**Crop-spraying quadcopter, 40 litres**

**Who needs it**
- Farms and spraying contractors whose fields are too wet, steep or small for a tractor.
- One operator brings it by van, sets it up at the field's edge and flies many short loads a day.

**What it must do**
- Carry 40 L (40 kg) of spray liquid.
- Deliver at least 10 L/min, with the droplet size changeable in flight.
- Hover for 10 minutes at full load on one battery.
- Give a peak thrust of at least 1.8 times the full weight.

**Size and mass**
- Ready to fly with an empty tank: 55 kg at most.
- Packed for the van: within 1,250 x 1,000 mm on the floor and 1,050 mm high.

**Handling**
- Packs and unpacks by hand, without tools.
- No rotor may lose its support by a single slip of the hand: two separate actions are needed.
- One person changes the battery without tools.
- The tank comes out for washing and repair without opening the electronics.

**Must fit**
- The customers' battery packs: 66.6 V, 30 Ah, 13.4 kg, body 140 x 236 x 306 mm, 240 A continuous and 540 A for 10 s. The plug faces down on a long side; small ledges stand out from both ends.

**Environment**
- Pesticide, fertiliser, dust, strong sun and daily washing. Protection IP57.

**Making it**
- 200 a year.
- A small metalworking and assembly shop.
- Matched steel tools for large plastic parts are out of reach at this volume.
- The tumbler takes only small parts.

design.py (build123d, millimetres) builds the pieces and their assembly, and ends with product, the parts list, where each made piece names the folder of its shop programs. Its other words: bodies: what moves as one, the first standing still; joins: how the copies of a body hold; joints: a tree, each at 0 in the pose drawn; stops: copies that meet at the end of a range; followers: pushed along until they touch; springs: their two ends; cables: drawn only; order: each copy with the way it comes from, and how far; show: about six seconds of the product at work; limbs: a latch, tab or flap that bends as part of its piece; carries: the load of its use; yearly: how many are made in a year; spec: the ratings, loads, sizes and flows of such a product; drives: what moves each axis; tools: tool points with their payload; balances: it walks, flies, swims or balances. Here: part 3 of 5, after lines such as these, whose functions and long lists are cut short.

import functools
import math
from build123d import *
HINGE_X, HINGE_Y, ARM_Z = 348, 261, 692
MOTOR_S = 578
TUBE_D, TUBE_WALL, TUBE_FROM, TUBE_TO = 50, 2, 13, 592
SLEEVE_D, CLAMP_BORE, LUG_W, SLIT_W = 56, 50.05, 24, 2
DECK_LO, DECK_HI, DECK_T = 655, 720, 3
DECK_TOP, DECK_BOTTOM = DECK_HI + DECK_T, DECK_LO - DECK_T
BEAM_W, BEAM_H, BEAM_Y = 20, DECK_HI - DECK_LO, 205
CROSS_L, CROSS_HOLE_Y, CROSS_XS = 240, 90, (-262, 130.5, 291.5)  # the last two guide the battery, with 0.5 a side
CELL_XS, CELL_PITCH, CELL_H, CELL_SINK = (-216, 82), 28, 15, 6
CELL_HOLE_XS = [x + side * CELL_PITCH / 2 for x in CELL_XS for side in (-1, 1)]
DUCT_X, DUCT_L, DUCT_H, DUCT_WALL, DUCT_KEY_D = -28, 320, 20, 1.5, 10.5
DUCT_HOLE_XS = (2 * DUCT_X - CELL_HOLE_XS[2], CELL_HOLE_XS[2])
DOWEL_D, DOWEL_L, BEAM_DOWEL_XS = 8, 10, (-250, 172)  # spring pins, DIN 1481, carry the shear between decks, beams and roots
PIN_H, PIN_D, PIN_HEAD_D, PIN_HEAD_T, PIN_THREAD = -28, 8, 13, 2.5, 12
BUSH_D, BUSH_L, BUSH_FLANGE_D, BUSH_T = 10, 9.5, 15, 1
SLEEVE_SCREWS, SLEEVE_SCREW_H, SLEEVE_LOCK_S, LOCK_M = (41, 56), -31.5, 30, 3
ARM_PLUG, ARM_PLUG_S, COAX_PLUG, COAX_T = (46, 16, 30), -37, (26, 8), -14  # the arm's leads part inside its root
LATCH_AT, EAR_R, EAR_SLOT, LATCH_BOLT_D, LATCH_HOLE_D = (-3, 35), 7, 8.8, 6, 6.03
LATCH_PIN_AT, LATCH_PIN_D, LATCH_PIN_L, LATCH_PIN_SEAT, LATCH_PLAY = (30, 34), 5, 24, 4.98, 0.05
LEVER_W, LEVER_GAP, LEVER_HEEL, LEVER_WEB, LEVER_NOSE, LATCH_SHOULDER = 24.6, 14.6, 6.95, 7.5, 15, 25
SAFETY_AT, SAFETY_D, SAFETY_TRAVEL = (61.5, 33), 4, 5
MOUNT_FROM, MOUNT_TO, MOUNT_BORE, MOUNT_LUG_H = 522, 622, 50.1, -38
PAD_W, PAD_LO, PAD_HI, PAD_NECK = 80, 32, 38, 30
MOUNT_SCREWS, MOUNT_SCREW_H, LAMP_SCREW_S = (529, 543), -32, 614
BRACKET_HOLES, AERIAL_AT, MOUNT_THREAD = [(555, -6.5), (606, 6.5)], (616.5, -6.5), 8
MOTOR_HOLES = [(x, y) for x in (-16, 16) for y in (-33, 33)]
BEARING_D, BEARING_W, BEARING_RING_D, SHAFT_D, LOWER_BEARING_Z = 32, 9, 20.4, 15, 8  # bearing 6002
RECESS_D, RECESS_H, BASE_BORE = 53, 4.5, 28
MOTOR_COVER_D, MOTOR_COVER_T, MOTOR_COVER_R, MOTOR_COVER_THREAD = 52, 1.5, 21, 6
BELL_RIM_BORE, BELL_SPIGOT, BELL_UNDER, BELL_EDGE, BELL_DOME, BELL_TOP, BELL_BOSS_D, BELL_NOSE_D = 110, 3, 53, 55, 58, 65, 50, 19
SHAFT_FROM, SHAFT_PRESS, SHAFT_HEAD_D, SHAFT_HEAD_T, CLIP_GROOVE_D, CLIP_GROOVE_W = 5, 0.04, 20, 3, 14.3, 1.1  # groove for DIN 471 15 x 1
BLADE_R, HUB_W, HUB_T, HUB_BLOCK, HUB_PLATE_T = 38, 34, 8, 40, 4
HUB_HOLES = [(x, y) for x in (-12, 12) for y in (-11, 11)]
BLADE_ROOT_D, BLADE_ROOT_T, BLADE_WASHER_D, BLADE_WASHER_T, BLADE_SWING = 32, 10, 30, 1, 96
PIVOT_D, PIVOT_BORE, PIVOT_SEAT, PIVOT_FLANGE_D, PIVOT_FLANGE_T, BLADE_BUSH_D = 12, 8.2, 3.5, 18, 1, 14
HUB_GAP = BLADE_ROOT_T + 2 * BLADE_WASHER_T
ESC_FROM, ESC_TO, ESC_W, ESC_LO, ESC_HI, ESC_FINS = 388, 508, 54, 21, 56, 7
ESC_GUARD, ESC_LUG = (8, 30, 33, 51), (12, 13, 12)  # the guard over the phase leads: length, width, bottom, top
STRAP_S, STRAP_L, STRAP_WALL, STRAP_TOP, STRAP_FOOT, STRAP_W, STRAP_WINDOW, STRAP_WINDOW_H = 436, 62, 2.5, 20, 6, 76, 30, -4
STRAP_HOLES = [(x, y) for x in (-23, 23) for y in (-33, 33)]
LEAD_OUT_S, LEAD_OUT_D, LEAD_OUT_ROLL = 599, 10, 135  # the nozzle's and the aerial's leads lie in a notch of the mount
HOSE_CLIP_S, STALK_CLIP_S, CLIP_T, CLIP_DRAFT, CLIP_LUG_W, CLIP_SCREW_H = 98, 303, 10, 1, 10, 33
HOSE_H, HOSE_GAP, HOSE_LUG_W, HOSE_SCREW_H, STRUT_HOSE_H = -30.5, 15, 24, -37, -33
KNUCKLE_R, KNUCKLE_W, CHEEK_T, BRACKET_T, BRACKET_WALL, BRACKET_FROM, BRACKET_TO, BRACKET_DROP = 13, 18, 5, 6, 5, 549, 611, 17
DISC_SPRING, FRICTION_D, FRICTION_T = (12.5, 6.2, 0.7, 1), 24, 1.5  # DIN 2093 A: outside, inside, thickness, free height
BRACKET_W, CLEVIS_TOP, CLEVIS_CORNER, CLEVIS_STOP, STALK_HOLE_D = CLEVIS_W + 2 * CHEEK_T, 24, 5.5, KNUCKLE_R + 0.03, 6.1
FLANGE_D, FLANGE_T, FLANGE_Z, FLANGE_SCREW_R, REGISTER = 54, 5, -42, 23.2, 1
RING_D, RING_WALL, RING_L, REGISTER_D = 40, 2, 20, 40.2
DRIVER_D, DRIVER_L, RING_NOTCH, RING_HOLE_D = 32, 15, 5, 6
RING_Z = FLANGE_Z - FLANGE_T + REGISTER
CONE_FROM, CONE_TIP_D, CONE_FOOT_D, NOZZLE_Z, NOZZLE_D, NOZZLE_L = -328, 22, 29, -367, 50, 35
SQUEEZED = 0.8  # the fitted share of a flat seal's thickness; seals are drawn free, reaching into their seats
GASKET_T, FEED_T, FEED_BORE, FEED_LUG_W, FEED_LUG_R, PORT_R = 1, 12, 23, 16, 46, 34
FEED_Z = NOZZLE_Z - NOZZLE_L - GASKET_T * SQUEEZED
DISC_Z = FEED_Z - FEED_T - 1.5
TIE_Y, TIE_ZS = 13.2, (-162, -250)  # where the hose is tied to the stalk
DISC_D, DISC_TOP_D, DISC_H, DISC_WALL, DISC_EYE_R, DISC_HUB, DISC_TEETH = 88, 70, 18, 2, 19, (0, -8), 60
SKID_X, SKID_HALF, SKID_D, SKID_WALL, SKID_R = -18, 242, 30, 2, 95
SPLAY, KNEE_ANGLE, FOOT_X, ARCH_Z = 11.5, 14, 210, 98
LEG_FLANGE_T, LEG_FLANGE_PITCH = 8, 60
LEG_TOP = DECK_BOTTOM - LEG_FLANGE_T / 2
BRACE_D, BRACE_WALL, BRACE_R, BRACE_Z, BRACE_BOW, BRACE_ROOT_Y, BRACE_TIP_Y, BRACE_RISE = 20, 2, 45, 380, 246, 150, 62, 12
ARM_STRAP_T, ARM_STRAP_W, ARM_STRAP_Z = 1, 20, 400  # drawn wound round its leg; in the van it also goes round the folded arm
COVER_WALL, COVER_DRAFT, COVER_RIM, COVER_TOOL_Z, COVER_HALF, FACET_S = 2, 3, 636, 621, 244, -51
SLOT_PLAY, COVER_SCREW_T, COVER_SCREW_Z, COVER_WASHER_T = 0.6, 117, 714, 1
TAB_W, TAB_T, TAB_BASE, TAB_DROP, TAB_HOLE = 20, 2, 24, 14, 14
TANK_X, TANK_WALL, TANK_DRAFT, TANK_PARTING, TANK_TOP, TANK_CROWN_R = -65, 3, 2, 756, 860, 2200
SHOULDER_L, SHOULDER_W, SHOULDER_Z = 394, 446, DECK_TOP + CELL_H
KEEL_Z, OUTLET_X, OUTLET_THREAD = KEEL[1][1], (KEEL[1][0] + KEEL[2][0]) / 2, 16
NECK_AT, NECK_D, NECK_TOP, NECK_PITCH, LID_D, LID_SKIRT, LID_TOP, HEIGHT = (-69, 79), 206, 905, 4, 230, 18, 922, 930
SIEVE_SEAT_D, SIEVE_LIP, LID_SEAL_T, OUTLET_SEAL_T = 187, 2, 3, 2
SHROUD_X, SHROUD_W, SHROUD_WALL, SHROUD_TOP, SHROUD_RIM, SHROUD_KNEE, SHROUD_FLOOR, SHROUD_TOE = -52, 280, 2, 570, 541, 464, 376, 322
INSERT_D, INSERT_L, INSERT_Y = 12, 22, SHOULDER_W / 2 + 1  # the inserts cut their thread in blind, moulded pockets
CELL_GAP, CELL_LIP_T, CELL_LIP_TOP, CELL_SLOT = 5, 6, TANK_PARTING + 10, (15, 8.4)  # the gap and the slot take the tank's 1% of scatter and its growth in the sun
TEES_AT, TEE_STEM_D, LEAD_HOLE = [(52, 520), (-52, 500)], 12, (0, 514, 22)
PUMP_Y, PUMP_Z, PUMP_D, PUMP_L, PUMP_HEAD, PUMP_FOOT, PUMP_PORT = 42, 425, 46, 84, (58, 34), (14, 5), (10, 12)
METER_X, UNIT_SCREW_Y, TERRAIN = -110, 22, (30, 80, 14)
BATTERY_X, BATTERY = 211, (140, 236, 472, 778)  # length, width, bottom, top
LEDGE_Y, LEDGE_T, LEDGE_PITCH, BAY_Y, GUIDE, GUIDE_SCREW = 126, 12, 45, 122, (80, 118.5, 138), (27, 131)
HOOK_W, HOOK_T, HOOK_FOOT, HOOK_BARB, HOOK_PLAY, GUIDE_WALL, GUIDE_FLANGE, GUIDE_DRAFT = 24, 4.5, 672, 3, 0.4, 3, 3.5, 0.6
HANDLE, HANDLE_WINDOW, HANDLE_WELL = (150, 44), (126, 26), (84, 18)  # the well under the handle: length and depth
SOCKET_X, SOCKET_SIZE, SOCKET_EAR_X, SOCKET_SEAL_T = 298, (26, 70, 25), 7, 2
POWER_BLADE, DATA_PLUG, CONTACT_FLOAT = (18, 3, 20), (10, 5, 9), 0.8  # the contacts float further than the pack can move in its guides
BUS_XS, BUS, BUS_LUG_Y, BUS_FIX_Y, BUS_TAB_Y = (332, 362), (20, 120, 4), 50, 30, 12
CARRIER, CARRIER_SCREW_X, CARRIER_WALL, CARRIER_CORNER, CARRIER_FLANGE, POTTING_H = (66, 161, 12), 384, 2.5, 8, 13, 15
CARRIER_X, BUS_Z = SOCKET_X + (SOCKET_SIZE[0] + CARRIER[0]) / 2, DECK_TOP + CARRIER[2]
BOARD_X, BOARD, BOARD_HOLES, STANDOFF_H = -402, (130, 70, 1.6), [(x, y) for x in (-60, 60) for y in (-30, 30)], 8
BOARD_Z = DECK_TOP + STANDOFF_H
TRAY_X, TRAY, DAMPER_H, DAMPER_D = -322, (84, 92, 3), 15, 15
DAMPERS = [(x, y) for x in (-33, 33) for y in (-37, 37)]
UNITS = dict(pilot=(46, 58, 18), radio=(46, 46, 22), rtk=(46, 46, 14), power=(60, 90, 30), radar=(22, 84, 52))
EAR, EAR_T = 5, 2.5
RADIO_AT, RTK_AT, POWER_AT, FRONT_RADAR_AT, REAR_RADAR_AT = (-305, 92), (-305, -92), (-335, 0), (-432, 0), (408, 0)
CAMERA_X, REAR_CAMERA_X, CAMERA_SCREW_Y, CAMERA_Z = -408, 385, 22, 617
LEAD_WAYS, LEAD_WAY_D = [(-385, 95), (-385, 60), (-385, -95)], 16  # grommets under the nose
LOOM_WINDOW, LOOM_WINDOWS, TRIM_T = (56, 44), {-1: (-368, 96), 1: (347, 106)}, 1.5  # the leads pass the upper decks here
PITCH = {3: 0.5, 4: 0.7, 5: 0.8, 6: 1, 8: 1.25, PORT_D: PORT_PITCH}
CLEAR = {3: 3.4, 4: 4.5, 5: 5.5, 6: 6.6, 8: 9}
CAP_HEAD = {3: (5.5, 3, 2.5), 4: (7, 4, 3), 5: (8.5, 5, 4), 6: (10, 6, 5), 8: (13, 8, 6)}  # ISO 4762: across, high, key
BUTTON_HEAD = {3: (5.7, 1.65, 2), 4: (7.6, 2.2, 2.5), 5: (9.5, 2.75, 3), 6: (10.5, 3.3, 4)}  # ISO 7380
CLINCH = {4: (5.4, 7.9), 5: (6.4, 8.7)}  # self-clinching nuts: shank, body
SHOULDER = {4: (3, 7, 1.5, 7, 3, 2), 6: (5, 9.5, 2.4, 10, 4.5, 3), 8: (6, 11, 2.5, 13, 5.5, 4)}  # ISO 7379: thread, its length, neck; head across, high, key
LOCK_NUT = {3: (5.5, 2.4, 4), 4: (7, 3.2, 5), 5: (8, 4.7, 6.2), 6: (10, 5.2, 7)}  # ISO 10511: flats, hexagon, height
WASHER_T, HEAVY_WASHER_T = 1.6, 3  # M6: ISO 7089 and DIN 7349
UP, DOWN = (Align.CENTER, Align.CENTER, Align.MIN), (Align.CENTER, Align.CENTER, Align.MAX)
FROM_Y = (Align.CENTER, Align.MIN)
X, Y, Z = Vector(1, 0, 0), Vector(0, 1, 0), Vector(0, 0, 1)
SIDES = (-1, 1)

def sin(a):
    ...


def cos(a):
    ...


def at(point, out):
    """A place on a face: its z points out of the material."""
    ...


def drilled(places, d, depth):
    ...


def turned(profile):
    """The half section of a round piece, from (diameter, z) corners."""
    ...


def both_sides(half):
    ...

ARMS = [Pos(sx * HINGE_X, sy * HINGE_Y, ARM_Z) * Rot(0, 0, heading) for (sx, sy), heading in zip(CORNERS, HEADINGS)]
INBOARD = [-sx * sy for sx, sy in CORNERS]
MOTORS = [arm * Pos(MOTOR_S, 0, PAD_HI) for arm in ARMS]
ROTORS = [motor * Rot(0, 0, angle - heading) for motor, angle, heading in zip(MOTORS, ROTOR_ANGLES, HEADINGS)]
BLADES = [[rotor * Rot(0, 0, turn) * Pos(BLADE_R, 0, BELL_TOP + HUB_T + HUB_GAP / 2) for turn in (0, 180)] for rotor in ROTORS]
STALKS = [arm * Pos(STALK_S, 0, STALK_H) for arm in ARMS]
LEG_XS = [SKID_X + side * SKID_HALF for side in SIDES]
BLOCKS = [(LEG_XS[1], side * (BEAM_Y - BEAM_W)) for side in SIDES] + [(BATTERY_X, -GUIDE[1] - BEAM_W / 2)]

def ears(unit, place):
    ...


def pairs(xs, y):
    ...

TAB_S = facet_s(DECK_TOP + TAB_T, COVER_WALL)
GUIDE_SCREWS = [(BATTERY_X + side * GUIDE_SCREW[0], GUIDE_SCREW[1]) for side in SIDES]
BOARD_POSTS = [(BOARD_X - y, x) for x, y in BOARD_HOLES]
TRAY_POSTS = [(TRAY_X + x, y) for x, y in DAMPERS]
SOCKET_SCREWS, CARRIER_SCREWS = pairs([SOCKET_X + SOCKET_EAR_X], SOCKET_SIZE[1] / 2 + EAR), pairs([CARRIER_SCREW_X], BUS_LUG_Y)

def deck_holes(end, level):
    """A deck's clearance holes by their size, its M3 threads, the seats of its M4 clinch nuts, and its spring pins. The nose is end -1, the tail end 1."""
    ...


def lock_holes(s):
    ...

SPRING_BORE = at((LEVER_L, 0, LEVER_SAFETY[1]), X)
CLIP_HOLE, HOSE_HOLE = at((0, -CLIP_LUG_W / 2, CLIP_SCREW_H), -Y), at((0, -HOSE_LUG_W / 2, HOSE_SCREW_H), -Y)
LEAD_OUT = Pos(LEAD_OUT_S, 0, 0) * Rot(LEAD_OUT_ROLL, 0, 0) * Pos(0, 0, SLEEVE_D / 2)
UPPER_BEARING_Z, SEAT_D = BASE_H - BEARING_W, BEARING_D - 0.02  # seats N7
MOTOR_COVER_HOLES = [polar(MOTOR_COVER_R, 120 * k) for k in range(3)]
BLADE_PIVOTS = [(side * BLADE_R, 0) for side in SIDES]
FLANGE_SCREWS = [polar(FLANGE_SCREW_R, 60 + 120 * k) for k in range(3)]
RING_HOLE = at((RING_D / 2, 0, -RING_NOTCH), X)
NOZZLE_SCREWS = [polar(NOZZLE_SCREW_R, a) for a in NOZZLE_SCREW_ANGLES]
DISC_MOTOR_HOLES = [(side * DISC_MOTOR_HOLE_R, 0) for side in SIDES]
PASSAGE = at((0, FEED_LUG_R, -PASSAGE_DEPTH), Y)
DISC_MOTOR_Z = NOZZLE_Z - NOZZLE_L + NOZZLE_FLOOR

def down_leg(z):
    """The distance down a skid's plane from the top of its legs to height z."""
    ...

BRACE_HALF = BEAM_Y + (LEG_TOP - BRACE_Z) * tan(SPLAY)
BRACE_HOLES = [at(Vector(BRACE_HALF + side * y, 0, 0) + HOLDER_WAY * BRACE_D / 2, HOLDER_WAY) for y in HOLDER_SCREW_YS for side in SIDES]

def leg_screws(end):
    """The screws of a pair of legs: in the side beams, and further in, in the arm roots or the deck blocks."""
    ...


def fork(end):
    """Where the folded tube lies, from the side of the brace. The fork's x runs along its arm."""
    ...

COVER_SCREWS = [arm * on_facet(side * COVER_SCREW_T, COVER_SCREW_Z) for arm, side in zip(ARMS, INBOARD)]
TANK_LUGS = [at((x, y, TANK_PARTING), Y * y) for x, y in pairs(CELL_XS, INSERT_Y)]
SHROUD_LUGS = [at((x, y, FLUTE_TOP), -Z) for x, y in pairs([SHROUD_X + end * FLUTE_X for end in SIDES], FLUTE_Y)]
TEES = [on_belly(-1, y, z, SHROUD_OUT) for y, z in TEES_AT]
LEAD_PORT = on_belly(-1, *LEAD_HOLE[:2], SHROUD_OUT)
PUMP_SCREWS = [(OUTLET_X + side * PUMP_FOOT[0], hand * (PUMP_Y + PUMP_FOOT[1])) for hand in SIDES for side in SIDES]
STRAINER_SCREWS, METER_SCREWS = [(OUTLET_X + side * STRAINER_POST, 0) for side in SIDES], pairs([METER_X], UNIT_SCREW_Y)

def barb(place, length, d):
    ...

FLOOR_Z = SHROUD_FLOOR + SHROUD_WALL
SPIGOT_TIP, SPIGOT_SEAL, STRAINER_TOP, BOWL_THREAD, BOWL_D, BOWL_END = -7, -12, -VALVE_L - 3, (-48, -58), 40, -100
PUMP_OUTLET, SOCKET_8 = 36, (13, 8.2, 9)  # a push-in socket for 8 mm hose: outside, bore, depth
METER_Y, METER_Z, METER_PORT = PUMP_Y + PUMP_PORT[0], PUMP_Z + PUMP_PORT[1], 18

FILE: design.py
def make_flow_meter():
    bores = [at((-METER_PORT, side * METER_Y, METER_Z - FLOOR_Z), X) for side in SIDES]
    with BuildPart() as meter:
        Box(20, 2 * UNIT_SCREW_Y + 14, METER_Z - FLOOR_Z, align=UP)
        with Locations((0, 0, METER_Z - FLOOR_Z)):
            Box(24, 2 * METER_Y + 22, 26)
        for place in bores:
            barb(place, 2 * METER_PORT, SOCKET_8[0])
        drilled([p * Pos(0, 0, 2 * METER_PORT) for p in bores], 6, 2 * METER_PORT)
        drilled([p * end for p in bores for end in (Pos(0, 0, 2 * METER_PORT), Rot(180, 0, 0))], *SOCKET_8[1:])
        drilled([at((0, side * UNIT_SCREW_Y, 0), -Z) for side in SIDES], 4, 12)
    return meter.part


TEE_OUT, TEE_HALF, TEE_IN = 11, 20, 12


def make_hose_tee():
    """A push-in tee with a check valve in its stem; z leaves the shroud's wall."""
    with BuildPart() as tee:
        revolve(turned([(0, -TEE_IN), (TEE_STEM_D, -TEE_IN), (TEE_STEM_D, 0), (17, 0), (17, TEE_OUT), (0, TEE_OUT)]))
        with Locations((0, 0, TEE_OUT)):
            Cylinder(8, 2 * TEE_HALF - 6, rotation=(90, 0, 0))
            Cylinder(6.5, 2 * TEE_HALF, rotation=(90, 0, 0))
            Cylinder(4.1, 2 * TEE_HALF, rotation=(90, 0, 0), mode=Mode.SUBTRACT)
        drilled([at((0, 0, -TEE_IN), -Z)], 8.2, TEE_IN + TEE_OUT)
    return tee.part


def make_tank_insert():
    with BuildPart() as insert:
        revolve(turned([(6, 0), (INSERT_D, 0), (INSERT_D, 2 - INSERT_L), (INSERT_D - 2, -INSERT_L), (6, -INSERT_L)]))
    return insert.part


def make_load_cell():
    """A weighing seat for the tank's shoulder. The tank is screwed to its lip: fast on the left, and free to grow on the right."""
    lip, top = INSERT_Y + CELL_GAP - BEAM_Y, CELL_LIP_TOP - DECK_TOP
    back = lip + CELL_LIP_T
    with BuildPart() as cell:
        with BuildSketch(Plane.YZ):
            Polygon((-BEAM_W / 2, 0), (BEAM_W / 2, 0), (back, 9), (back, top), (lip + 1, top), (lip, top - 1), (lip, CELL_H), (-BEAM_W / 2, CELL_H), align=None)
        extrude(amount=CELL_PITCH / 2 + 9, both=True)
        with BuildSketch(Plane.XZ.offset(-lip)):
            with Locations((0, TANK_PARTING - DECK_TOP)):
                SlotOverall(*CELL_SLOT)
        extrude(amount=-CELL_LIP_T, mode=Mode.SUBTRACT)
        places = [Pos(side * CELL_PITCH / 2, 0, CELL_H) for side in SIDES]
        drilled(places, CLEAR[5], CELL_H)
        drilled(places, 10, CELL_SINK)
        barb(at((0, -BEAM_W / 2, CELL_H / 2), -Y), 2, 8)
    return cell.part


# ---------------------------------------------------------------- battery and electrics


def make_battery():
    length, width, bottom, top = BATTERY
    plug_z = DECK_TOP + SOCKET_SIZE[2] + SOCKET_SEAL_T * SQUEEZED
    with BuildPart() as pack:
        with BuildSketch(Plane.XY.offset(bottom)):
            RectangleRounded(length, width, 12)
        extrude(amount=top - bottom)
        fillet(pack.faces().sort_by(Axis.Z)[-1].edges(), 8)
        chamfer(pack.faces().sort_by(Axis.Z)[0].edges(), 3)
        with Locations(*[(side * length / 2, y, (bottom + DECK_LO) / 2) for side in SIDES for y in range(-80, 81, 40)]):
            Box(4, 22, 130, mode=Mode.SUBTRACT)
        with Locations(*[(x, 0, DECK_TOP) for x in (-LEDGE_PITCH, 0, LEDGE_PITCH)]):
            Box(HOOK_W, 2 * LEDGE_Y, LEDGE_T, align=UP)
        with Locations((0, 0, plug_z)):
            Box(SOCKET_X + SOCKET_SIZE[0] / 2 - 0.6 - BATTERY_X, SOCKET_SIZE[1] + 10, top - plug_z - 6, align=(Align.MIN, Align.CENTER, Align.MIN))
        with Locations(*[(SOCKET_X - BATTERY_X, side * BUS_TAB_Y, plug_z) for side in SIDES]):
            Box(*POWER_BLADE, align=DOWN)
        with Locations((SOCKET_X - BATTERY_X, 0, plug_z)):
            Box(*DATA_PLUG, align=DOWN)
        with BuildSketch(Plane.YZ):
            with Locations((0, top)):
                RectangleRounded(*HANDLE, 14)
                RectangleRounded(*HANDLE_WINDOW, 6, mode=Mode.SUBTRACT)
        extrude(amount=12, both=True)
        with BuildSketch(Plane.XY.offset(top)):
            RectangleRounded(HANDLE_WELL[0], HANDLE_WINDOW[0], 12)
        extrude(amount=-HANDLE_WELL[1], mode=Mode.SUBTRACT)
    return pack.part


def hook_outline():
    """The side view of a guide's hook: it leaves the face, rises against the pack's ledge, and ends in a thumb tab."""
    face, hook, catch, barb = GUIDE[1], LEDGE_Y, DECK_TOP + LEDGE_T + HOOK_PLAY, LEDGE_Y - HOOK_BARB
    front = [(face, HOOK_FOOT), (hook, HOOK_FOOT + 26), (hook, catch), (barb, catch), (barb, catch + 1.5), (hook + 6, catch + 20)]
    return front, [(hook + 6 + GUIDE_WALL, catch + 20), (hook + GUIDE_WALL - 0.5, catch + 2), (hook + HOOK_T, HOOK_FOOT + 26), (face + HOOK_T, HOOK_FOOT), (face + GUIDE_WALL - 0.5, HOOK_FOOT - 7)]


GUIDE_HOLES = [at((side * GUIDE_SCREW[0], GUIDE_SCREW[1], z), way) for side in SIDES for z, way in ((DECK_LO, -Z), (DECK_HI, Z))]


def make_battery_guide(drill=True):
    """A ribbed tray between the decks. Its face guides the pack down, and its hook springs over the pack's ledge: one hand holds it back, and the other lifts."""
    length, face, back = GUIDE
    middle, gap = (DECK_LO + DECK_HI) / 2, HOOK_W + 4
    pocket = (length - gap) / 2 - 2 * GUIDE_WALL
    with BuildPart() as guide:
        with BuildSketch(Plane.XZ.offset(-face)):
            with Locations((0, middle)):
                Rectangle(length, BEAM_H)
        extrude(amount=back - face, dir=Y, taper=GUIDE_DRAFT)
        with BuildSketch(Plane.XZ.offset(-face - GUIDE_WALL)):
            with Locations(*[(side * (length + gap) / 4, middle) for side in SIDES]):
                RectangleRounded(pocket, BEAM_H - 2 * GUIDE_FLANGE, 2)
            with Locations((0, DECK_LO + GUIDE_FLANGE)):
                RectangleRounded(gap, BEAM_H, 2, align=FROM_Y)
        extrude(amount=back - face, dir=Y, taper=-GUIDE_DRAFT, mode=Mode.SUBTRACT)
        with Locations((0, face, HOOK_FOOT)):
            Box(gap, 2 * GUIDE_WALL, BEAM_H, align=UP, mode=Mode.SUBTRACT)
        with BuildSketch(Plane.YZ):
            front, rear = hook_outline()
            Polygon(*(front + rear)[::-1], align=None)
        extrude(amount=HOOK_W / 2, both=True)
        if drill:
            drilled(GUIDE_HOLES, CLEAR[4], 2 * GUIDE_FLANGE)
    return guide.part


LUG_T = 2
BUS_TOP = BUS_Z + BUS[2]
TAB_SCREWS = [(x, side * BUS_TAB_Y) for x, side in zip(BUS_XS, (1, -1))]


def add_ears(width, hole, x=0):
    with Locations(*[(x, side * (width / 2 + EAR), 0) for side in SIDES]):
        Box(12, 2 * EAR, EAR_T, align=UP)
        Cylinder(hole / 2, EAR_T, align=UP, mode=Mode.SUBTRACT)


CONTACT, JAW_T = (22, 9, 20), 0.4  # the block whose sprung jaws grip a blade


def make_battery_socket():
    """Each pole has a pocket and a drain of its own. The data pins lie between them."""
    length, width, height = SOCKET_SIZE
    with BuildPart() as socket:
        Box(length, width, height, align=UP)
        add_ears(width, CLEAR[3], SOCKET_EAR_X)
        for contact in (make_plus_contact(), make_minus_contact()):
            add(contact, mode=Mode.SUBTRACT)
        with Locations(*[(0, y, height) for _, y in TAB_SCREWS]):
            Box(*CONTACT[:2], CONTACT[2] + 1, align=DOWN, mode=Mode.SUBTRACT)
            with Locations((0, 0, -CONTACT[2] - 1)):
                Box(length, 4, 3, align=(Align.MAX, Align.CENTER, Align.MAX), mode=Mode.SUBTRACT)
        with Locations((0, 0, height)):
            Box(DATA_PLUG[0] + 2 * CONTACT_FLOAT, DATA_PLUG[1] + 2 * CONTACT_FLOAT, DATA_PLUG[2], align=DOWN, mode=Mode.SUBTRACT)
    return socket.part


def make_socket_seal():
    """A mat on the socket, which the pack's plug squeezes round each pole."""
    with BuildPart() as seal:
        with BuildSketch():
            RectangleRounded(SOCKET_SIZE[0] - 1, SOCKET_SIZE[1] - 20, 3)
            for y, (length, width, _) in ((-BUS_TAB_Y, POWER_BLADE), (0, DATA_PLUG), (BUS_TAB_Y, POWER_BLADE)):
                with Locations((0, y)):
                    Rectangle(length + 2 * CONTACT_FLOAT, width + 2 * CONTACT_FLOAT, mode=Mode.SUBTRACT)
        extrude(amount=SOCKET_SEAL_T)
    return seal.part


def contact(pole, rise):
    """A blade contact of the socket with its strap, which reaches to its bus bar."""
    (x, y), level, top = TAB_SCREWS[pole], BUS_TOP - DECK_TOP, SOCKET_SIZE[2] - 1
    end, grip = x - SOCKET_X, POWER_BLADE[1] / 2
    with BuildPart() as part:
        with Locations((0, y, top)):
            Box(*CONTACT, align=DOWN)
            Box(POWER_BLADE[0] + 2 * CONTACT_FLOAT, 2 * (grip + CONTACT_FLOAT + JAW_T), CONTACT[2], align=DOWN, mode=Mode.SUBTRACT)
        with BuildSketch(Plane.YZ):
            for side in SIDES:
                jaw = [(grip + CONTACT_FLOAT + JAW_T, top - 1), (grip, top - 9), (grip, top - 15)]
                Polygon(*[(y + side * u, v) for u, v in jaw + [(u + JAW_T, v) for u, v in jaw[::-1]]][::side], align=None)
        extrude(amount=POWER_BLADE[0] / 2 - 1, both=True)
        with BuildSketch(Plane.XZ.offset(-y)):
            strap = [(CONTACT[0] / 2 - 1, level + rise), (end - 14, level + rise), (end - 9, level), (end + 8, level)]
            Polygon(*strap, *[(u, v + LUG_T) for u, v in strap[::-1]], align=None)
        extrude(amount=8, both=True)
        drilled([Pos(end, y, level + LUG_T)], CLEAR[5], LUG_T)
    return part.part


def make_plus_contact():
    return contact(0, 0)


def make_minus_contact():
    return contact(1, 5)


BUS_NUTS = [(0, y) for y in (-BUS_LUG_Y, BUS_TAB_Y, BUS_LUG_Y)]


def make_bus_bar():
    length, width, thick = BUS
    with BuildPart() as bar:
        with BuildSketch():
            RectangleRounded(length, width, 3)
        extrude(amount=thick)
        drilled([Pos(x, y, thick) for x, y in BUS_NUTS], CLINCH[5][0], thick)
        drilled([Pos(0, side * BUS_FIX_Y, thick) for side in SIDES], CLEAR[4], thick)
    return bar.part


CARRIER_THREADS, CARRIER_HOLES, NUT_WELLS = ([(x - CARRIER_X, y) for x, y in places] for places in (pairs(BUS_XS, BUS_FIX_Y), CARRIER_SCREWS, pairs(BUS_XS, BUS_LUG_Y) + TAB_SCREWS))
POTTING_Z, STRAP_GATE, LEAD_GATE, NUT_WELL = CARRIER[2] + POTTING_H, 44, 20, (10, 6)


def tray_outline(flange=0, inset=0):
    with BuildSketch() as outline:
        with Locations((flange / 2, 0)):
            RectangleRounded(CARRIER[0] + flange - 2 * inset, CARRIER[1] - 2 * inset, CARRIER_CORNER - inset)
    return outline.sketch


def tray_inside():
    """The room for the potting: inside the walls, and in the gates for the socket's straps and the leads."""
    length, width, _ = CARRIER
    with BuildSketch() as inside:
        Rectangle(length / 2, STRAP_GATE, align=(Align.MAX, Align.CENTER))
        with Locations(*[(x - CARRIER_X, 0) for x in BUS_XS]):
            Rectangle(LEAD_GATE, width)
        add(tray_outline(), mode=Mode.INTERSECT)
        add(tray_outline(inset=CARRIER_WALL))
    return inside.sketch


def make_bus_carrier():
    """A tray for the bus bars, against the back of the socket."""
    thick = CARRIER[2]
    with BuildPart() as carrier:
        extrude(tray_outline(), POTTING_Z + 1)
        extrude(tray_outline(CARRIER_FLANGE), thick)
        extrude(Plane.XY.offset(thick) * tray_inside(), POTTING_Z, mode=Mode.SUBTRACT)
        for places, d, depth in ((NUT_WELLS, *NUT_WELL), (CARRIER_HOLES, CLEAR[4], thick), (CARRIER_THREADS, 4, thick)):
            drilled([Pos(x, y, thick) for x, y in places], d, depth)
    return carrier.part


def make_bus_potting():
    """Poured over the bars, straps, lugs and screws, so that no live metal lies open."""
    live = {"Bus bar": make_bus_bar(), "Cable lug": make_cable_lug(), "Plus contact": make_plus_contact(), "Minus contact": make_minus_contact(), "Terminal screw": cap(5, 10), "Bar screw": cap(4, 12)}
    sunk = [Pos(-CARRIER_X, 0, -DECK_TOP) * copy for name, piece in live.items() for copy in placed(name, piece)]
    with BuildPart() as potting:
        extrude(Plane.XY.offset(CARRIER[2]) * tray_inside(), POTTING_H)
        for copy in sunk:
            add(copy, mode=Mode.SUBTRACT)
        for x, (shift, d) in [(x, lead) for x in BUS_XS for lead in ((-LUG_LEADS, 6), (0, 3.4), (LUG_LEADS, 6))]:
            drilled([at((x + shift - CARRIER_X, side * CARRIER[1] / 2, BUS_TOP + 4 - DECK_TOP), side * Y) for side in SIDES[d < 6:]], d, CARRIER[1] / 2 - BUS_LUG_Y - LUG_L)
    return potting.solids().sort_by(SortBy.VOLUME)[-1]


LUG_L, LUG_LEADS = 26, 4.5


def make_cable_lug():
    with BuildPart() as lug:
        with BuildSketch():
            Circle(7)
            Rectangle(14, 12, align=FROM_Y)
            Circle(CLEAR[5] / 2, mode=Mode.SUBTRACT)
        extrude(amount=LUG_T)
        with BuildSketch(Plane.XZ.offset(-11)):
            with Locations((0, 4)):
                SlotOverall(18, 8)
        extrude(amount=11 - LUG_L)
    return lug.part


def make_hub_board():
    length, width, thick = BOARD
    with BuildPart() as board:
        Box(length, width, thick, align=UP)
        drilled([Pos(x, y, thick) for x, y in BOARD_HOLES], 3.2, thick)
    return board.part


def make_standoff():
    with BuildPart() as standoff:
        with BuildSketch():
            RegularPolygon(2.75, 6, major_radius=False)
        extrude(amount=STANDOFF_H)
        Cylinder(1.5, 6, align=DOWN)
        drilled([Pos(0, 0, STANDOFF_H)], 3, 6)
    return standoff.part


TRAY_THREADS = ears("pilot", (0, 0))


def make_pilot_tray():
    length, width, thick = TRAY
    with BuildPart() as tray:
        with BuildSketch():
            RectangleRounded(length, width, 9)
            RectangleRounded(30, 36, 6, mode=Mode.SUBTRACT)
        extrude(amount=thick)
        drilled([Pos(x, y, thick) for x, y in DAMPERS], CLEAR[4], thick)
        drilled([Pos(x, y, thick) for x, y in TRAY_THREADS], 3, thick)
    return tray.part


def make_damper():
    with BuildPart() as damper:
        revolve(turned([(0, -6), (4, -6), (4, 0), (DAMPER_D, 0), (DAMPER_D, 2), (DAMPER_D - 3, DAMPER_H / 2), (DAMPER_D, DAMPER_H - 2), (DAMPER_D, DAMPER_H), (4, DAMPER_H), (4, DAMPER_H - 5.5), (0, DAMPER_H - 5.5)]))
    return damper.part


def boxed(unit, fins=0):
    """A boxed unit with two ears, and sockets in the faces that look along x."""
    length, width, height = UNITS[unit]
    with BuildPart() as box:
        Box(length, width, height, align=UP)
        fillet(box.edges().filter_by(Axis.Z), 3)
        chamfer(box.faces().sort_by(Axis.Z)[-1].edges(), 1)
        add_ears(width, CLEAR[3])
        with Locations(*[(side * length / 2, y, height / 2) for side in SIDES for y in ((-24, -12, 0, 12, 24) if unit == "power" else (-12, 0, 12))]):
            Box(4, 9, 5, mode=Mode.SUBTRACT)
        if fins:
            with Locations((0, 0, height)):
                with GridLocations(0, (width - 12) / fins, 1, fins):
                    Box(length + 2, 3, 8, mode=Mode.SUBTRACT)
    return box.part


def make_flight_controller():
    return boxed("pilot")


def make_radio():
    return boxed("radio", 6)


def make_rtk_receiver():
    return boxed("rtk")


def make_power_module():
    return boxed("power", 12)


def make_obstacle_radar():
    return boxed("radar")

def make_terrain_radar():
    """It hangs under the shroud's floor, on the flow meter's screws, and looks down with nothing in its way."""
    with BuildPart() as radar:
        Box(*TERRAIN, align=DOWN)
        fillet(radar.edges().filter_by(Axis.Z), 4)
        chamfer(radar.faces().sort_by(Axis.Z)[0].edges(), 1)
        drilled([Pos(0, side * UNIT_SCREW_Y, 0) for side in SIDES], CLEAR[4], TERRAIN[2])
    return radar.part


def make_rtk_antenna():
    with BuildPart() as antenna:
        revolve(turned([(0, -6), (4, -6), (4, 0), (14, 0), (14, 8), (8, 12), (8, 48), (21, 52), (21, 98), (16, 102), (0, 102)]))
    return antenna.part


def camera(width, lamp_y, drop):
    """A camera between two lamps, looking along +x, on a bracket under a deck."""
    height = min(width / 2.8, 36)
    with BuildPart() as unit:
        Box(30, 2 * CAMERA_SCREW_Y + 12, drop, align=DOWN)
        with BuildSketch(Plane.YZ.offset(-5)):
            with Locations((0, -drop)):
                SlotOverall(width, height)
        extrude(amount=37)
        fillet(unit.faces().sort_by(Axis.X)[-1].edges(), 3)
        drilled([at((32, y, -drop), X) for y in (-lamp_y, 0, lamp_y)], height * 0.66, LENS_T)
        with BuildSketch(Plane.YZ.offset(32)):
            with Locations((0, -drop)):
                SlotOverall(width - 7, height - 7)
                SlotOverall(width - 8.6, height - 8.6, mode=Mode.SUBTRACT)
        extrude(amount=-0.8, mode=Mode.SUBTRACT)
        with Locations((0, 0, -drop)):
            Box(22, width + 6, height, align=(Align.MAX, Align.CENTER, Align.CENTER))
        drilled([Pos(0, side * CAMERA_SCREW_Y, 0) for side in SIDES], 4, 10)
    return unit.part


LENS_T, CAMERA_LAMP_Y = 2, 34
CASE_SCREWS = [at((0, side * 51, CAMERA_Z - DECK_BOTTOM - 14), X) for side in SIDES]


def make_front_camera():
    with BuildPart() as unit:
        add(camera(104, CAMERA_LAMP_Y, DECK_BOTTOM - CAMERA_Z))
        drilled(CASE_SCREWS, 3, 8)
    return unit.part


def make_rear_camera():
    return camera(62, 19, 24)


def make_camera_lamp():
    with BuildPart() as lens:
        Cylinder(11.8, LENS_T + 1, align=UP)
        fillet(lens.edges().sort_by(Axis.Z)[-1], 1)
    return lens.part


PLUG_D, SENSOR_PLUG_D, PLUG_L = 15, 10, 46  # M12 and M8 plugs over their coupling nuts; their boots are left off
FUSE_D = 12


def round_plug(nut):
    """A screwed pair of round connectors in a lead."""
    with BuildPart() as plug:
        half = [(7, PLUG_L / 2), (nut - 2, PLUG_L / 2 - 6), (nut - 2, 7), (nut, 6), (nut, 1), (nut - 1, 0.5)]
        revolve(turned([(0, PLUG_L / 2), *half, *[(d, -z) for d, z in half[::-1]], (0, -PLUG_L / 2)]))
    return plug.part


def make_lead_plug():
    return round_plug(PLUG_D)


def make_sensor_plug():
    """A size under the pumps' plugs, so that no 12 V and CAN lead goes on to a pump's 24 V phases."""
    return round_plug(SENSOR_PLUG_D)


def make_arm_plug():
    """A keyed pair that parts an arm's power and signal leads."""
    length, width, height = ARM_PLUG
    with BuildPart() as plug:
        with BuildSketch(Plane.YZ) as section:
            Rectangle(width, height)
            chamfer(section.vertices().group_by(Axis.Y)[-1], 4)
            fillet(section.vertices().group_by(Axis.Y)[0], 3)
        extrude(amount=length / 2, both=True)
        with BuildSketch(Plane.YZ):
            Rectangle(2 * width, 2 * height)
            RectangleRounded(width - 2, height - 2, 6, mode=Mode.SUBTRACT)
        extrude(amount=0.4, both=True, mode=Mode.SUBTRACT)
    return plug.part


def make_aerial_plug():
    length, d = COAX_PLUG
    with BuildPart() as plug:
        half = [(4.5, length / 2), (5.5, 5), (d, 5)]
        revolve(turned([(0, length / 2), *half, *[(across, -z) for across, z in half[::-1]], (0, -length / 2)]))
    return plug.part


def grommet(hole, bore, panel):
    flange, lip = hole + (hole - bore), (hole - bore) / 2
    with BuildPart() as part:
        revolve(turned([(bore, -lip), (flange, -lip), (flange, 0), (hole, 0), (hole, panel), (flange, panel), (flange, panel + lip), (bore, panel + lip)]))
    return part.part


def make_grommet():
    return grommet(LEAD_WAY_D, 12, DECK_T)


def make_shroud_grommet():
    return grommet(LEAD_HOLE[2], 18, SHROUD_WALL)


def make_mount_grommet():
    return grommet(LEAD_OUT_D, 7, 3.6)


def make_edge_trim():
    """A channel strip round a window of an upper deck."""
    length, width = LOOM_WINDOW
    with BuildPart() as trim:
        for z, height, grow in ((-TRIM_T, TRIM_T, 2.5), (0, DECK_T, 0), (DECK_T, TRIM_T, 2.5)):
            with BuildSketch(Plane.XY.offset(z)):
                RectangleRounded(length + 2 * grow, width + 2 * grow, 10 + grow)
                RectangleRounded(length - 2 * TRIM_T, width - 2 * TRIM_T, 10 - TRIM_T, mode=Mode.SUBTRACT)
            extrude(amount=height)
    return trim.part


def make_fuse_holder():
    """Two halves screw together over a 6.3 x 32 cartridge."""
    with BuildPart() as holder_:
        half = [(5, PLUG_L / 2), (FUSE_D, PLUG_L / 2 - 4), (FUSE_D, 0.5), (FUSE_D - 1, 0.3)]
        revolve(turned([(0, PLUG_L / 2), *half, *[(d, -z) for d, z in half[::-1]], (0, -PLUG_L / 2)]))
    return holder_.part


def make_ring_grommet():
    return grommet(RING_HOLE_D, 4, RING_WALL + 0.5)


# ---------------------------------------------------------------- standard parts


def ring(outside, bore, thick):
    with BuildPart() as part:
        revolve(turned([(bore, 0), (outside, 0), (outside, thick), (bore, thick)]))
    return part.part


def screw(m, length, head, key, depth):
    with BuildPart() as part:
        revolve(turned([(0, -length), (0.8 * m, -length), (m, 0.1 * m - length), (m, 0), *head, (0, head[-1][1])]))
        with BuildSketch(Plane.XY.offset(head[-1][1])):
            RegularPolygon(key / 2, 6, major_radius=False)
        extrude(amount=-depth, mode=Mode.SUBTRACT)
    return part.part


@functools.cache
def cap(m, length):
    across, high, key = CAP_HEAD[m]
    return screw(m, length, [(across, 0), (across, 0.9 * high), (0.9 * across, high)], key, 0.55 * high)


def make_leg_screw():
    """M5 x 20 with its captive washer."""
    with BuildPart() as part:
        add(cap(5, 20))
        Cylinder(5, 1, align=DOWN)
    return part.part


@functools.cache
def button(m, length):
    across, high, key = BUTTON_HEAD[m]
    return screw(m, length, [(across, 0), (across, 0.15 * high), (0.85 * across, 0.6 * high), (1.3 * key, high)], key, 0.6 * high)


@functools.cache
def shoulder_screw(d, length):
    """From the end of its shoulder."""
    m, thread_l, neck, across, high, key = SHOULDER[d]
    core = m - 1.4 * PITCH[m]
    with BuildPart() as part:
        revolve(turned([(0, -thread_l), (0.8 * m, -thread_l), (m, 0.1 * m - thread_l), (m, -neck), (core, -neck), (core, 0), (d, 0), (d, length),
                        (across, length), (across, length + 0.9 * high), (0.9 * across, length + high), (0, length + high)]))
        with BuildSketch(Plane.XY.offset(length + high)):
            RegularPolygon(key / 2, 6, major_radius=False)
        extrude(amount=-0.55 * high, mode=Mode.SUBTRACT)
    return part.part


def make_frame_pin():
    wall = 1.5
    with BuildPart() as pin:
        revolve(turned([(DOWEL_D, 0), (DOWEL_D, 2 - DOWEL_L), (DOWEL_D - 1, -DOWEL_L), (DOWEL_D - 2 * wall, -DOWEL_L), (DOWEL_D - 2 * wall, 0)]))
        Box(DOWEL_D, 0.9, DOWEL_L, align=(Align.MIN, Align.CENTER, Align.MAX), mode=Mode.SUBTRACT)
    return pin.part


def make_stalk_spring():
    """Drawn free, from its inner edge. A pair presses with about 700 N, which holds the stalk with 2 N m."""
    outside, inside, thick, high = DISC_SPRING
    with BuildPart() as spring:
        revolve(turned([(inside, 0), (outside, high - thick), (outside, high), (inside, thick)]))
    return spring.part


def set_screw(m, length):
    with BuildPart() as part:
        revolve(turned([(0, 0), (m, 0), (m, 0.12 * m - length), (0.77 * m, -length), (0, -length)]))
        with BuildSketch():
            RegularPolygon(m / 4, 6, major_radius=False)
        extrude(amount=-1.5, mode=Mode.SUBTRACT)
    return part.part


def lock_nut(m):
    flats, hexagon, height = LOCK_NUT[m]
    with BuildPart() as nut:
        with BuildSketch():
            RegularPolygon(flats / 2, 6, major_radius=False)
        extrude(amount=hexagon)
        Cylinder(0.47 * flats, height, align=UP)
        drilled([Pos(0, 0, height)], m, height)
    return nut.part


def clinch_nut(m):
    shank, body = CLINCH[m]
    with BuildPart() as nut:
        revolve(turned([(m, -0.9), (shank, -0.9), (shank, 0), (body, 0), (body, 2), (m, 2)]))
    return nut.part


def make_dowel():
    with BuildPart() as pin:
        Cylinder(LATCH_PIN_D / 2, LATCH_PIN_L, align=UP)
        chamfer(pin.edges().filter_by(GeomType.CIRCLE), 0.4)
    return pin.part


def make_hinge_bush():
    with BuildPart() as bush:
        revolve(turned([(PIN_D, BUSH_T), (BUSH_FLANGE_D, BUSH_T), (BUSH_FLANGE_D, 0), (BUSH_D, 0), (BUSH_D, BUSH_T + 0.6 - BUSH_L), (BUSH_D - 0.4, BUSH_T - BUSH_L), (PIN_D, BUSH_T - BUSH_L)]))
    return bush.part


def make_circlip():
    with BuildPart() as clip_:
        with BuildSketch():
            with Locations((0, 0.4)):
                Circle(CLIP_GROOVE_D / 2 + 1.8)
            with Locations((-3.3, -8.6), (3.3, -8.6)):
                Circle(2)
                Circle(0.85, mode=Mode.SUBTRACT)
            Circle(CLIP_GROOVE_D / 2, mode=Mode.SUBTRACT)
            Rectangle(3.3, 12, align=(Align.CENTER, Align.MAX), mode=Mode.SUBTRACT)
        extrude(amount=1)
    return clip_.part


# ---------------------------------------------------------------- where every copy stands


def each(frames, *places):
    return [frame * place for frame in frames for place in places or [Pos()]]


def on_top(places, z):
    return [Pos(x, y, z) for x, y in places]


def under(places, z):
    return [at((x, y, z), -Z) for x, y in places]


def frame_holes(level):
    return [hole for end in SIDES for hole in deck_holes(end, level)[0][CLEAR[5]]]


def apart(holes, others):
    return [hole for hole in holes if all(math.dist(hole, other) > 1 for other in others)]


def arm_point(arm, s, t, h):
    return (ARMS[arm] * Pos(s, t, h)).position


BEAM_Z = DECK_LO + BEAM_H / 2
HALF_TURNS = [Rot(0, 0, 0), Rot(0, 0, 180)]
GEAR_TURNS = [Pos(SKID_X, 0, 0) * turn * Pos(-SKID_X, 0, 0) for turn in HALF_TURNS]
LEG_WAYS = [Vector(0, side * sin(SPLAY), -cos(SPLAY)) for side in (1, -1)]
SKID = Plane((LEG_XS[0], BEAM_Y, LEG_TOP), x_dir=LEG_WAYS[0], z_dir=(0, -cos(SPLAY), -sin(SPLAY))).location
BRACE = Plane((LEG_XS[1], BRACE_HALF, BRACE_Z), x_dir=-Y, z_dir=(-sin(BRACE_RISE), 0, cos(BRACE_RISE))).location
HOLDERS = [Pos(x + end * BRACE_D / 2, 0, BRACE_Z) * turn for x, end, turn in zip(LEG_XS, SIDES, HALF_TURNS[::-1])]
LEG_SCREWS = leg_screws(-1) + leg_screws(1)
FLANGE_SIDES = [Pos(0, -BEAM_Y, DECK_BOTTOM) * Rot(180, 0, 0), Pos(0, BEAM_Y, DECK_BOTTOM - LEG_FLANGE_T)]
CELL_SCREWS = pairs(CELL_HOLE_XS, BEAM_Y)
TABS = [arm * Pos(TAB_S, side * COVER_SCREW_T, DECK_TOP - ARM_Z) for arm, side in zip(ARMS, INBOARD)]
LATCH = Pos(LATCH_AT[0], 0, LATCH_AT[1])
SAFETY, CLOSER = Pos(SAFETY_AT[0], 0, SAFETY_AT[1]), LATCH * Rot(90, 0, 0)
HOSE_CLIP, STALK_CLIP = (Pos(s, 0, 0) for s in (HOSE_CLIP_S, STALK_CLIP_S))
LAMP = Pos(MOUNT_TO, 0, 0) * Rot(0, 90, 0)
BEARINGS = [Pos(0, 0, z) for z in (LOWER_BEARING_Z, UPPER_BEARING_Z)]
PLATE_Z = BELL_TOP + HUB_T + HUB_GAP
LID = Pos(*NECK_AT, NECK_TOP)
KEEL_PLACE = Pos(OUTLET_X, 0, KEEL_Z)
LEFT_LUGS, RIGHT_LUGS = TANK_LUGS[::2], TANK_LUGS[1::2]
PUMPS = [Vector(OUTLET_X, side * PUMP_Y, PUMP_Z) for side in SIDES]
BOARD_PLACE = Pos(BOARD_X, 0, BOARD_Z) * Rot(0, 0, 90)
TRAY_Z = DECK_TOP + DAMPER_H
LUGS = [Pos(x, side * BUS_LUG_Y, BUS_TOP) * turn for side, turn in zip((1, -1), HALF_TURNS) for x in BUS_XS]
FRONT_CAMERA = Pos(CAMERA_X, 0, DECK_BOTTOM) * Rot(0, 0, 180)
LENSES = [FRONT_CAMERA * at((32 - LENS_T, y, CAMERA_Z - DECK_BOTTOM), X) for y in (-CAMERA_LAMP_Y, 0, CAMERA_LAMP_Y)]
REAR_LEAD_WAY = (REAR_CAMERA_X - 35, 0)
PLUG_Z, PLUG_YS = 566, (95, 60, -86, -104)
NOZZLE_PLUG, FUSE_AT = Vector(70, 8, RING_Z - RING_NOTCH), Vector(BUS_XS[0], 96, 700)

PLACES = {
    "Lower nose deck": [Pos(0, 0, DECK_BOTTOM)],
    "Lower tail deck": [Pos(0, 0, DECK_BOTTOM)],
    "Upper nose deck": [Pos(0, 0, DECK_HI)],
    "Upper tail deck": [Pos(0, 0, DECK_HI)],
    "Deck nut": under([nut for end in SIDES for nut in deck_holes(end, "upper")[2]], DECK_HI),
    "Edge trim": on_top(both_sides(list(LOOM_WINDOWS.values())), DECK_HI),
    "Side beam": [Pos(0, BEAM_Y, BEAM_Z), Pos(0, -BEAM_Y, BEAM_Z) * Rot(180, 0, 0)],
    "Cross beam": [Pos(x, 0, BEAM_Z) * Rot(0, 0, 90) for x in CROSS_XS],
    "Deck block": on_top(BLOCKS, BEAM_Z),
    "Arm root": ARMS,
    "Lower frame screw": under(apart(frame_holes("lower"), LEG_SCREWS), DECK_BOTTOM),
    "Upper frame screw": on_top(apart(frame_holes("upper"), CELL_SCREWS), DECK_TOP),
    "Lower frame pin": under([pin for end in SIDES for pin in deck_holes(end, "lower")[3]], DECK_BOTTOM),
    "Upper frame pin": on_top([pin for end in SIDES for pin in deck_holes(end, "upper")[3]], DECK_TOP),
    "Battery guide": [Pos(BATTERY_X, 0, 0)],
    "Guide screw": under(GUIDE_SCREWS, DECK_BOTTOM) + on_top(GUIDE_SCREWS, DECK_TOP),
    "Guide nut": on_top(GUIDE_SCREWS, DECK_LO + GUIDE_FLANGE) + under(GUIDE_SCREWS, DECK_HI - GUIDE_FLANGE),
    "Load cell": [Pos(x, 0, DECK_TOP) * turn * Pos(0, BEAM_Y, 0) for x in CELL_XS for turn in HALF_TURNS],
    "Cell screw": on_top(CELL_SCREWS, SHOULDER_Z - CELL_SINK),
    "Cable duct": each([Pos(DUCT_X, 0, DECK_LO) * turn for turn in HALF_TURNS], Pos(0, BEAM_Y, 0)),
    "Duct screw": under(pairs(DUCT_HOLE_XS, BEAM_Y), DECK_LO - DUCT_WALL),
    "Skid": each(GEAR_TURNS, SKID),
    "Brace": each(GEAR_TURNS, BRACE),
    "Front leg flange": each([Pos(LEG_XS[0], 0, 0)], *FLANGE_SIDES),
    "Leg flange": each([Pos(LEG_XS[1], 0, 0)], *FLANGE_SIDES),
    "Leg screw": under(LEG_SCREWS, DECK_BOTTOM - LEG_FLANGE_T - 1),
    "Front arm holder": each(HOLDERS[:1], fork(-1), Rot(180, 0, 0) * fork(-1)),
    "Rear arm holder": each(HOLDERS[1:], fork(1), Rot(180, 0, 0) * fork(1)),
    "Holder screw": each(each(GEAR_TURNS, BRACE), *BRACE_HOLES),
    "Arm strap": each(each(GEAR_TURNS, SKID), *[at((down_leg(ARM_STRAP_Z), y, 0), -X) for y in (0, 2 * SKID_HALF)]),
    "Nose cover": [Rot(0, 0, 180)],
    "Tail cover": [Pos()],
    "Cover tab": TABS,
    "Tab nut": each(COVER_SCREWS, at((0, 0, -COVER_WALL - TAB_T), -Z)),
    "Tab screw": each(TABS, Pos(-TAB_HOLE, 0, TAB_T)),
    "Cover washer": COVER_SCREWS,
    "Cover screw": each(COVER_SCREWS, Pos(0, 0, COVER_WASHER_T)),
    "Hinge pin": each(ARMS, at((0, SLEEVE_D / 2, PIN_H), Y)),
    "Pin washer": each(ARMS, at((0, -SLEEVE_D / 2, PIN_H), -Y)),
    "Pin screw": each(ARMS, at((0, -SLEEVE_D / 2 - 1, PIN_H), -Y)),
    "Latch lever": each(ARMS, LATCH),
    "Latch pin": each(ARMS, at((LATCH_PIN_AT[0], -LATCH_PIN_L / 2, LATCH_PIN_AT[1]), Y)),
    "Latch spring": each(ARMS, CLOSER),
    "Latch bolt": each(ARMS, LATCH * at((0, LATCH_SHOULDER / 2, 0), -Y)),
    "Latch washer": each(ARMS, LATCH * at((0, LATCH_SHOULDER / 2, 0), Y)),
    "Latch nut": each(ARMS, LATCH * at((0, LATCH_SHOULDER / 2 + 1, 0), Y)),
    "Safety pin": each(ARMS, SAFETY * at((0, LATCH_SHOULDER / 2, 0), -Y)),
    "Safety nut": each(ARMS, SAFETY * at((0, LATCH_SHOULDER / 2, 0), Y)),
    "Safety spring": each(ARMS, SAFETY * at((SAFETY_D / 2, 0, 0), X)),
    "Spring plug": each(ARMS, LATCH * SPRING_BORE),
    "Arm plug": each(ARMS, Pos(ARM_PLUG_S, 0, 0)),
    "Aerial plug": each(ARMS[1::2], at((ARM_PLUG_S, COAX_T, 0), X)),
    "Arm sleeve": ARMS,
    "Hinge bush": each(ARMS, *[at((0, side * LUG_W / 2, PIN_H), side * Y) for side in SIDES]),
    "Arm tube": ARMS,
    "Arm ferrule": each(ARMS, Pos(TUBE_FROM, 0, 0) * Rot(0, 90, 0)),
    "Clamp screw": each(ARMS, *[at((s, -LUG_W / 2, h), -Y) for screws, h in ((SLEEVE_SCREWS, SLEEVE_SCREW_H), (MOUNT_SCREWS, MOUNT_SCREW_H)) for s in screws]),
    "Lock screw": each(ARMS, *lock_holes(SLEEVE_LOCK_S), *lock_holes(MOTOR_S)),
    "Hose clip": each(ARMS, HOSE_CLIP),
    "Stalk clip": each(ARMS, STALK_CLIP),
    "Clip screw": each(ARMS, STALK_CLIP * CLIP_HOLE),
    "Hose clip screw": each(ARMS, HOSE_CLIP * HOSE_HOLE),
    "Clip nut": each(ARMS, HOSE_CLIP * at((0, HOSE_LUG_W / 2, HOSE_SCREW_H), Y), STALK_CLIP * at((0, CLIP_LUG_W / 2, CLIP_SCREW_H), Y)),
    "Motor mount": ARMS,
    "Mount grommet": each(ARMS, LEAD_OUT * Pos(0, 0, -3.6)),
    "Speed controller": ARMS,
    "Controller strap": each(ARMS, Pos(STRAP_S, 0, 0)),
    "Strap screw": each(ARMS, *on_top([(STRAP_S + x, y) for x, y in STRAP_HOLES], ESC_LO + ESC_LUG[2])),
    "Red lamp": each(ARMS[:2], LAMP),
    "Green lamp": each(ARMS[2:], LAMP),
    "Lamp screw": each(ARMS, *lock_holes(LAMP_SCREW_S)),
    "Whip aerial": each(ARMS[1::2], Pos(*AERIAL_AT, MOUNT_LUG_H)),
    "Motor base": MOTORS,
    "Base screw": each(MOTORS, *under(MOTOR_HOLES, PAD_LO - PAD_HI)),
    "Stator": MOTORS,
    "Bearing outer ring": each(MOTORS, *BEARINGS),
    "Bearing inner ring": each(ROTORS, *BEARINGS),
    "Motor cover": each(MOTORS, Pos(0, 0, RECESS_H - MOTOR_COVER_T)),
    "Motor cover screw": each(MOTORS, *under(MOTOR_COVER_HOLES, RECESS_H - MOTOR_COVER_T)),
    "Motor bell": ROTORS,
    "Magnet ring": ROTORS,
    "Motor shaft": ROTORS,
    "Circlip": each(ROTORS, Pos(0, 0, LOWER_BEARING_Z - 1)),
    "Propeller hub": each(ROTORS, Pos(0, 0, BELL_TOP)),
    "Hub plate": each(ROTORS, Pos(0, 0, PLATE_Z)),
    "Hub screw": each(ROTORS, *on_top(HUB_HOLES, PLATE_Z + HUB_PLATE_T)),
    "Blade sleeve": each(ROTORS, *on_top(BLADE_PIVOTS, PLATE_Z + HUB_PLATE_T)),
    "Blade bolt": each(ROTORS, *on_top(BLADE_PIVOTS, PLATE_Z + HUB_PLATE_T + PIVOT_FLANGE_T)),
    "Blade nut": each(ROTORS, *under(BLADE_PIVOTS, BELL_TOP)),
    "Blade washer": each(ROTORS, *on_top(BLADE_PIVOTS, PLATE_Z - HUB_GAP), *on_top(BLADE_PIVOTS, PLATE_Z - BLADE_WASHER_T)),
    "Clockwise blade": BLADES[0] + BLADES[2],
    "Anticlockwise blade": BLADES[1] + BLADES[3],
    "Blade bush": each([blade_ for pair in BLADES for blade_ in pair], Pos(0, 0, -BLADE_ROOT_T / 2)),
    "Stalk bracket": STALKS,
    "Bracket screw": each(ARMS, *under(BRACKET_HOLES, MOUNT_LUG_H - BRACKET_T)),
    "Stalk bolt": each(STALKS, at((0, -BRACKET_W / 2, 0), -Y)),
    "Stalk nut": each(STALKS, at((0, BRACKET_W / 2, 0), Y)),
    "Stalk washer": each(STALKS, at((0, -KNUCKLE_W / 2, 0), -Y)),
    "Stalk spring": each(STALKS, *[at((0, (KNUCKLE_W + FRICTION_T) / 2 + side * DISC_SPRING[3], 0), -side * Y) for side in SIDES]),
    "Stalk knuckle": STALKS,
    "Driver ring": each(STALKS, Pos(0, 0, RING_Z)),
    "Ring grommet": each(STALKS, Pos(0, 0, RING_Z) * RING_HOLE * Pos(0, 0, -RING_WALL - 0.5)),
    "Nozzle driver": each(STALKS, Pos(0, 0, RING_Z)),
    "Nozzle plug": each(STALKS, at(NOZZLE_PLUG, X)),
    "Stalk socket": STALKS,
    "Ring screw": each(STALKS, *on_top(FLANGE_SCREWS, FLANGE_Z)),
    "Stalk tube": STALKS,
    "Hose tie": each(STALKS, *[Pos(0, 0, z) for z in TIE_ZS]),
    "Nozzle cone": STALKS,
    "Nozzle body": each(STALKS, Pos(0, 0, NOZZLE_Z)),
    "Nozzle screw": each(STALKS, *on_top(NOZZLE_SCREWS, NOZZLE_Z + FLANGE_T)),
    "Disc motor": each(STALKS, Pos(0, 0, DISC_MOTOR_Z)),
    "Disc motor rotor": each(STALKS, Pos(0, 0, DISC_MOTOR_Z)),
    "Disc motor screw": each(STALKS, *under(DISC_MOTOR_HOLES, NOZZLE_Z - NOZZLE_L)),
    "Feed gasket": each(STALKS, Pos(0, 0, FEED_Z)),
    "Feed ring": each(STALKS, Pos(0, 0, FEED_Z)),
    "Passage plug": each(STALKS, Pos(0, 0, FEED_Z) * PASSAGE),
    "Push-in fitting": each(STALKS, Pos(0, PORT_R, FEED_Z)),
    "Spray disc": each(STALKS, Pos(0, 0, DISC_Z)),
    "Disc nut": each(STALKS, at((0, 0, DISC_Z + DISC_HUB[1]), -Z)),
    "Tank": [Pos()],
    "Neck ring": [LID],
    "Fill sieve": [LID * Pos(0, 0, -SIEVE_LIP - 0.5)],
    "Lid seal": [LID * Pos(0, 0, LID_SEAL_T * (SQUEEZED - 1))],
    "Tank lid": [LID],
    "Outlet valve": [KEEL_PLACE],
    "Outlet strainer": [KEEL_PLACE],
    "Spigot seal": [KEEL_PLACE * Pos(0, 0, SPIGOT_SEAL)],
    "Strainer bowl": [KEEL_PLACE],
    "Outlet seal": [Pos(OUTLET_X, 0, KEEL_Z - OUTLET_SEAL_T * SQUEEZED)],
    "Outlet nut": [Pos(OUTLET_X, 0, KEEL_Z + TANK_WALL)],
    "Tank insert": TANK_LUGS + SHROUD_LUGS,
    "Tank spacer": LEFT_LUGS,
    "Tank washer": each(LEFT_LUGS, Pos(0, 0, CELL_GAP + CELL_LIP_T)),
    "Tank screw": each(LEFT_LUGS, Pos(0, 0, CELL_GAP + CELL_LIP_T + HEAVY_WASHER_T)),
    "Tank pin": RIGHT_LUGS,
    "Shroud": [Pos()],
    "Shroud washer": each(SHROUD_LUGS, Pos(0, 0, SHROUD_WALL)),
    "Shroud screw": each(SHROUD_LUGS, Pos(0, 0, SHROUD_WALL + WASHER_T)),
    "Left pump": [Pos(PUMPS[0])],
    "Right pump": [Pos(PUMPS[1])],
    "Left pump rotor": [at(PUMPS[0], -Y)],
    "Right pump rotor": [at(PUMPS[1], Y)],
    "Flow meter": [Pos(METER_X, 0, FLOOR_Z)],
    "Terrain radar": [Pos(METER_X, 0, SHROUD_FLOOR)],
    "Radar screw": under(METER_SCREWS, SHROUD_FLOOR - TERRAIN[2]),
    "Floor screw": under(PUMP_SCREWS + STRAINER_SCREWS, SHROUD_FLOOR),
    "Hose tee": TEES,
    "Tee nut": each(TEES, at((0, 0, -SHROUD_WALL), -Z)),
    "Shroud grommet": [LEAD_PORT * Pos(0, 0, -SHROUD_WALL)],
    "Battery": [Pos(BATTERY_X, 0, 0)],
    "Battery socket": [Pos(SOCKET_X, 0, DECK_TOP)],
    "Socket seal": [Pos(SOCKET_X, 0, DECK_TOP + SOCKET_SIZE[2])],
    "Plus contact": [Pos(SOCKET_X, 0, DECK_TOP)],
    "Minus contact": [Pos(SOCKET_X, 0, DECK_TOP)],
    "Bus carrier": [Pos(CARRIER_X, 0, DECK_TOP)],
    "Carrier screw": on_top(CARRIER_SCREWS, BUS_Z),
    "Bus bar": [Pos(x, 0, BUS_Z) * turn for x, turn in zip(BUS_XS, HALF_TURNS)],
    "Bar nut": under(pairs(BUS_XS, BUS_LUG_Y) + TAB_SCREWS, BUS_Z),
    "Bar screw": on_top(pairs(BUS_XS, BUS_FIX_Y), BUS_TOP),
    "Cable lug": LUGS,
    "Terminal screw": on_top(pairs(BUS_XS, BUS_LUG_Y) + TAB_SCREWS, BUS_TOP + LUG_T),
    "Bus potting": [Pos(CARRIER_X, 0, DECK_TOP)],
    "Fuse holder": [Pos(FUSE_AT)],
    "Power module": [Pos(*POWER_AT, DECK_LO)],
    "Obstacle radar": on_top([FRONT_RADAR_AT, REAR_RADAR_AT], DECK_LO),
    "Lower unit screw": on_top(ears("power", POWER_AT) + ears("radar", FRONT_RADAR_AT) + ears("radar", REAR_RADAR_AT), DECK_LO + EAR_T),
    "Front camera": [FRONT_CAMERA],
    "Camera lamp": LENSES[::2],
    "Camera lens": LENSES[1:2],
    "Case screw": each([FRONT_CAMERA], *CASE_SCREWS),
    "Rear camera": [Pos(REAR_CAMERA_X, 0, DECK_BOTTOM)],
    "Camera screw": on_top(pairs((CAMERA_X, REAR_CAMERA_X), CAMERA_SCREW_Y), DECK_LO),
    "Grommet": on_top([*LEAD_WAYS, REAR_LEAD_WAY], DECK_BOTTOM),
    "Lead plug": [Pos(LEAD_WAYS[0][0], y, PLUG_Z) for y in PLUG_YS[:2]],
    "Sensor plug": [Pos(LEAD_WAYS[0][0], y, PLUG_Z) for y in PLUG_YS[2:]],
    "Standoff": on_top(BOARD_POSTS, DECK_TOP),
    "Hub board": [BOARD_PLACE],
    "Board screw": on_top(BOARD_POSTS, BOARD_Z + BOARD[2]),
    "Damper": on_top(TRAY_POSTS, DECK_TOP),
    "Pilot tray": [Pos(TRAY_X, 0, TRAY_Z)],
    "Tray screw": on_top(TRAY_POSTS, TRAY_Z + TRAY[2]),
    "Flight controller": [Pos(TRAY_X, 0, TRAY_Z + TRAY[2])],
    "Radio": [Pos(*RADIO_AT, DECK_TOP)],
    "RTK receiver": [Pos(*RTK_AT, DECK_TOP)],
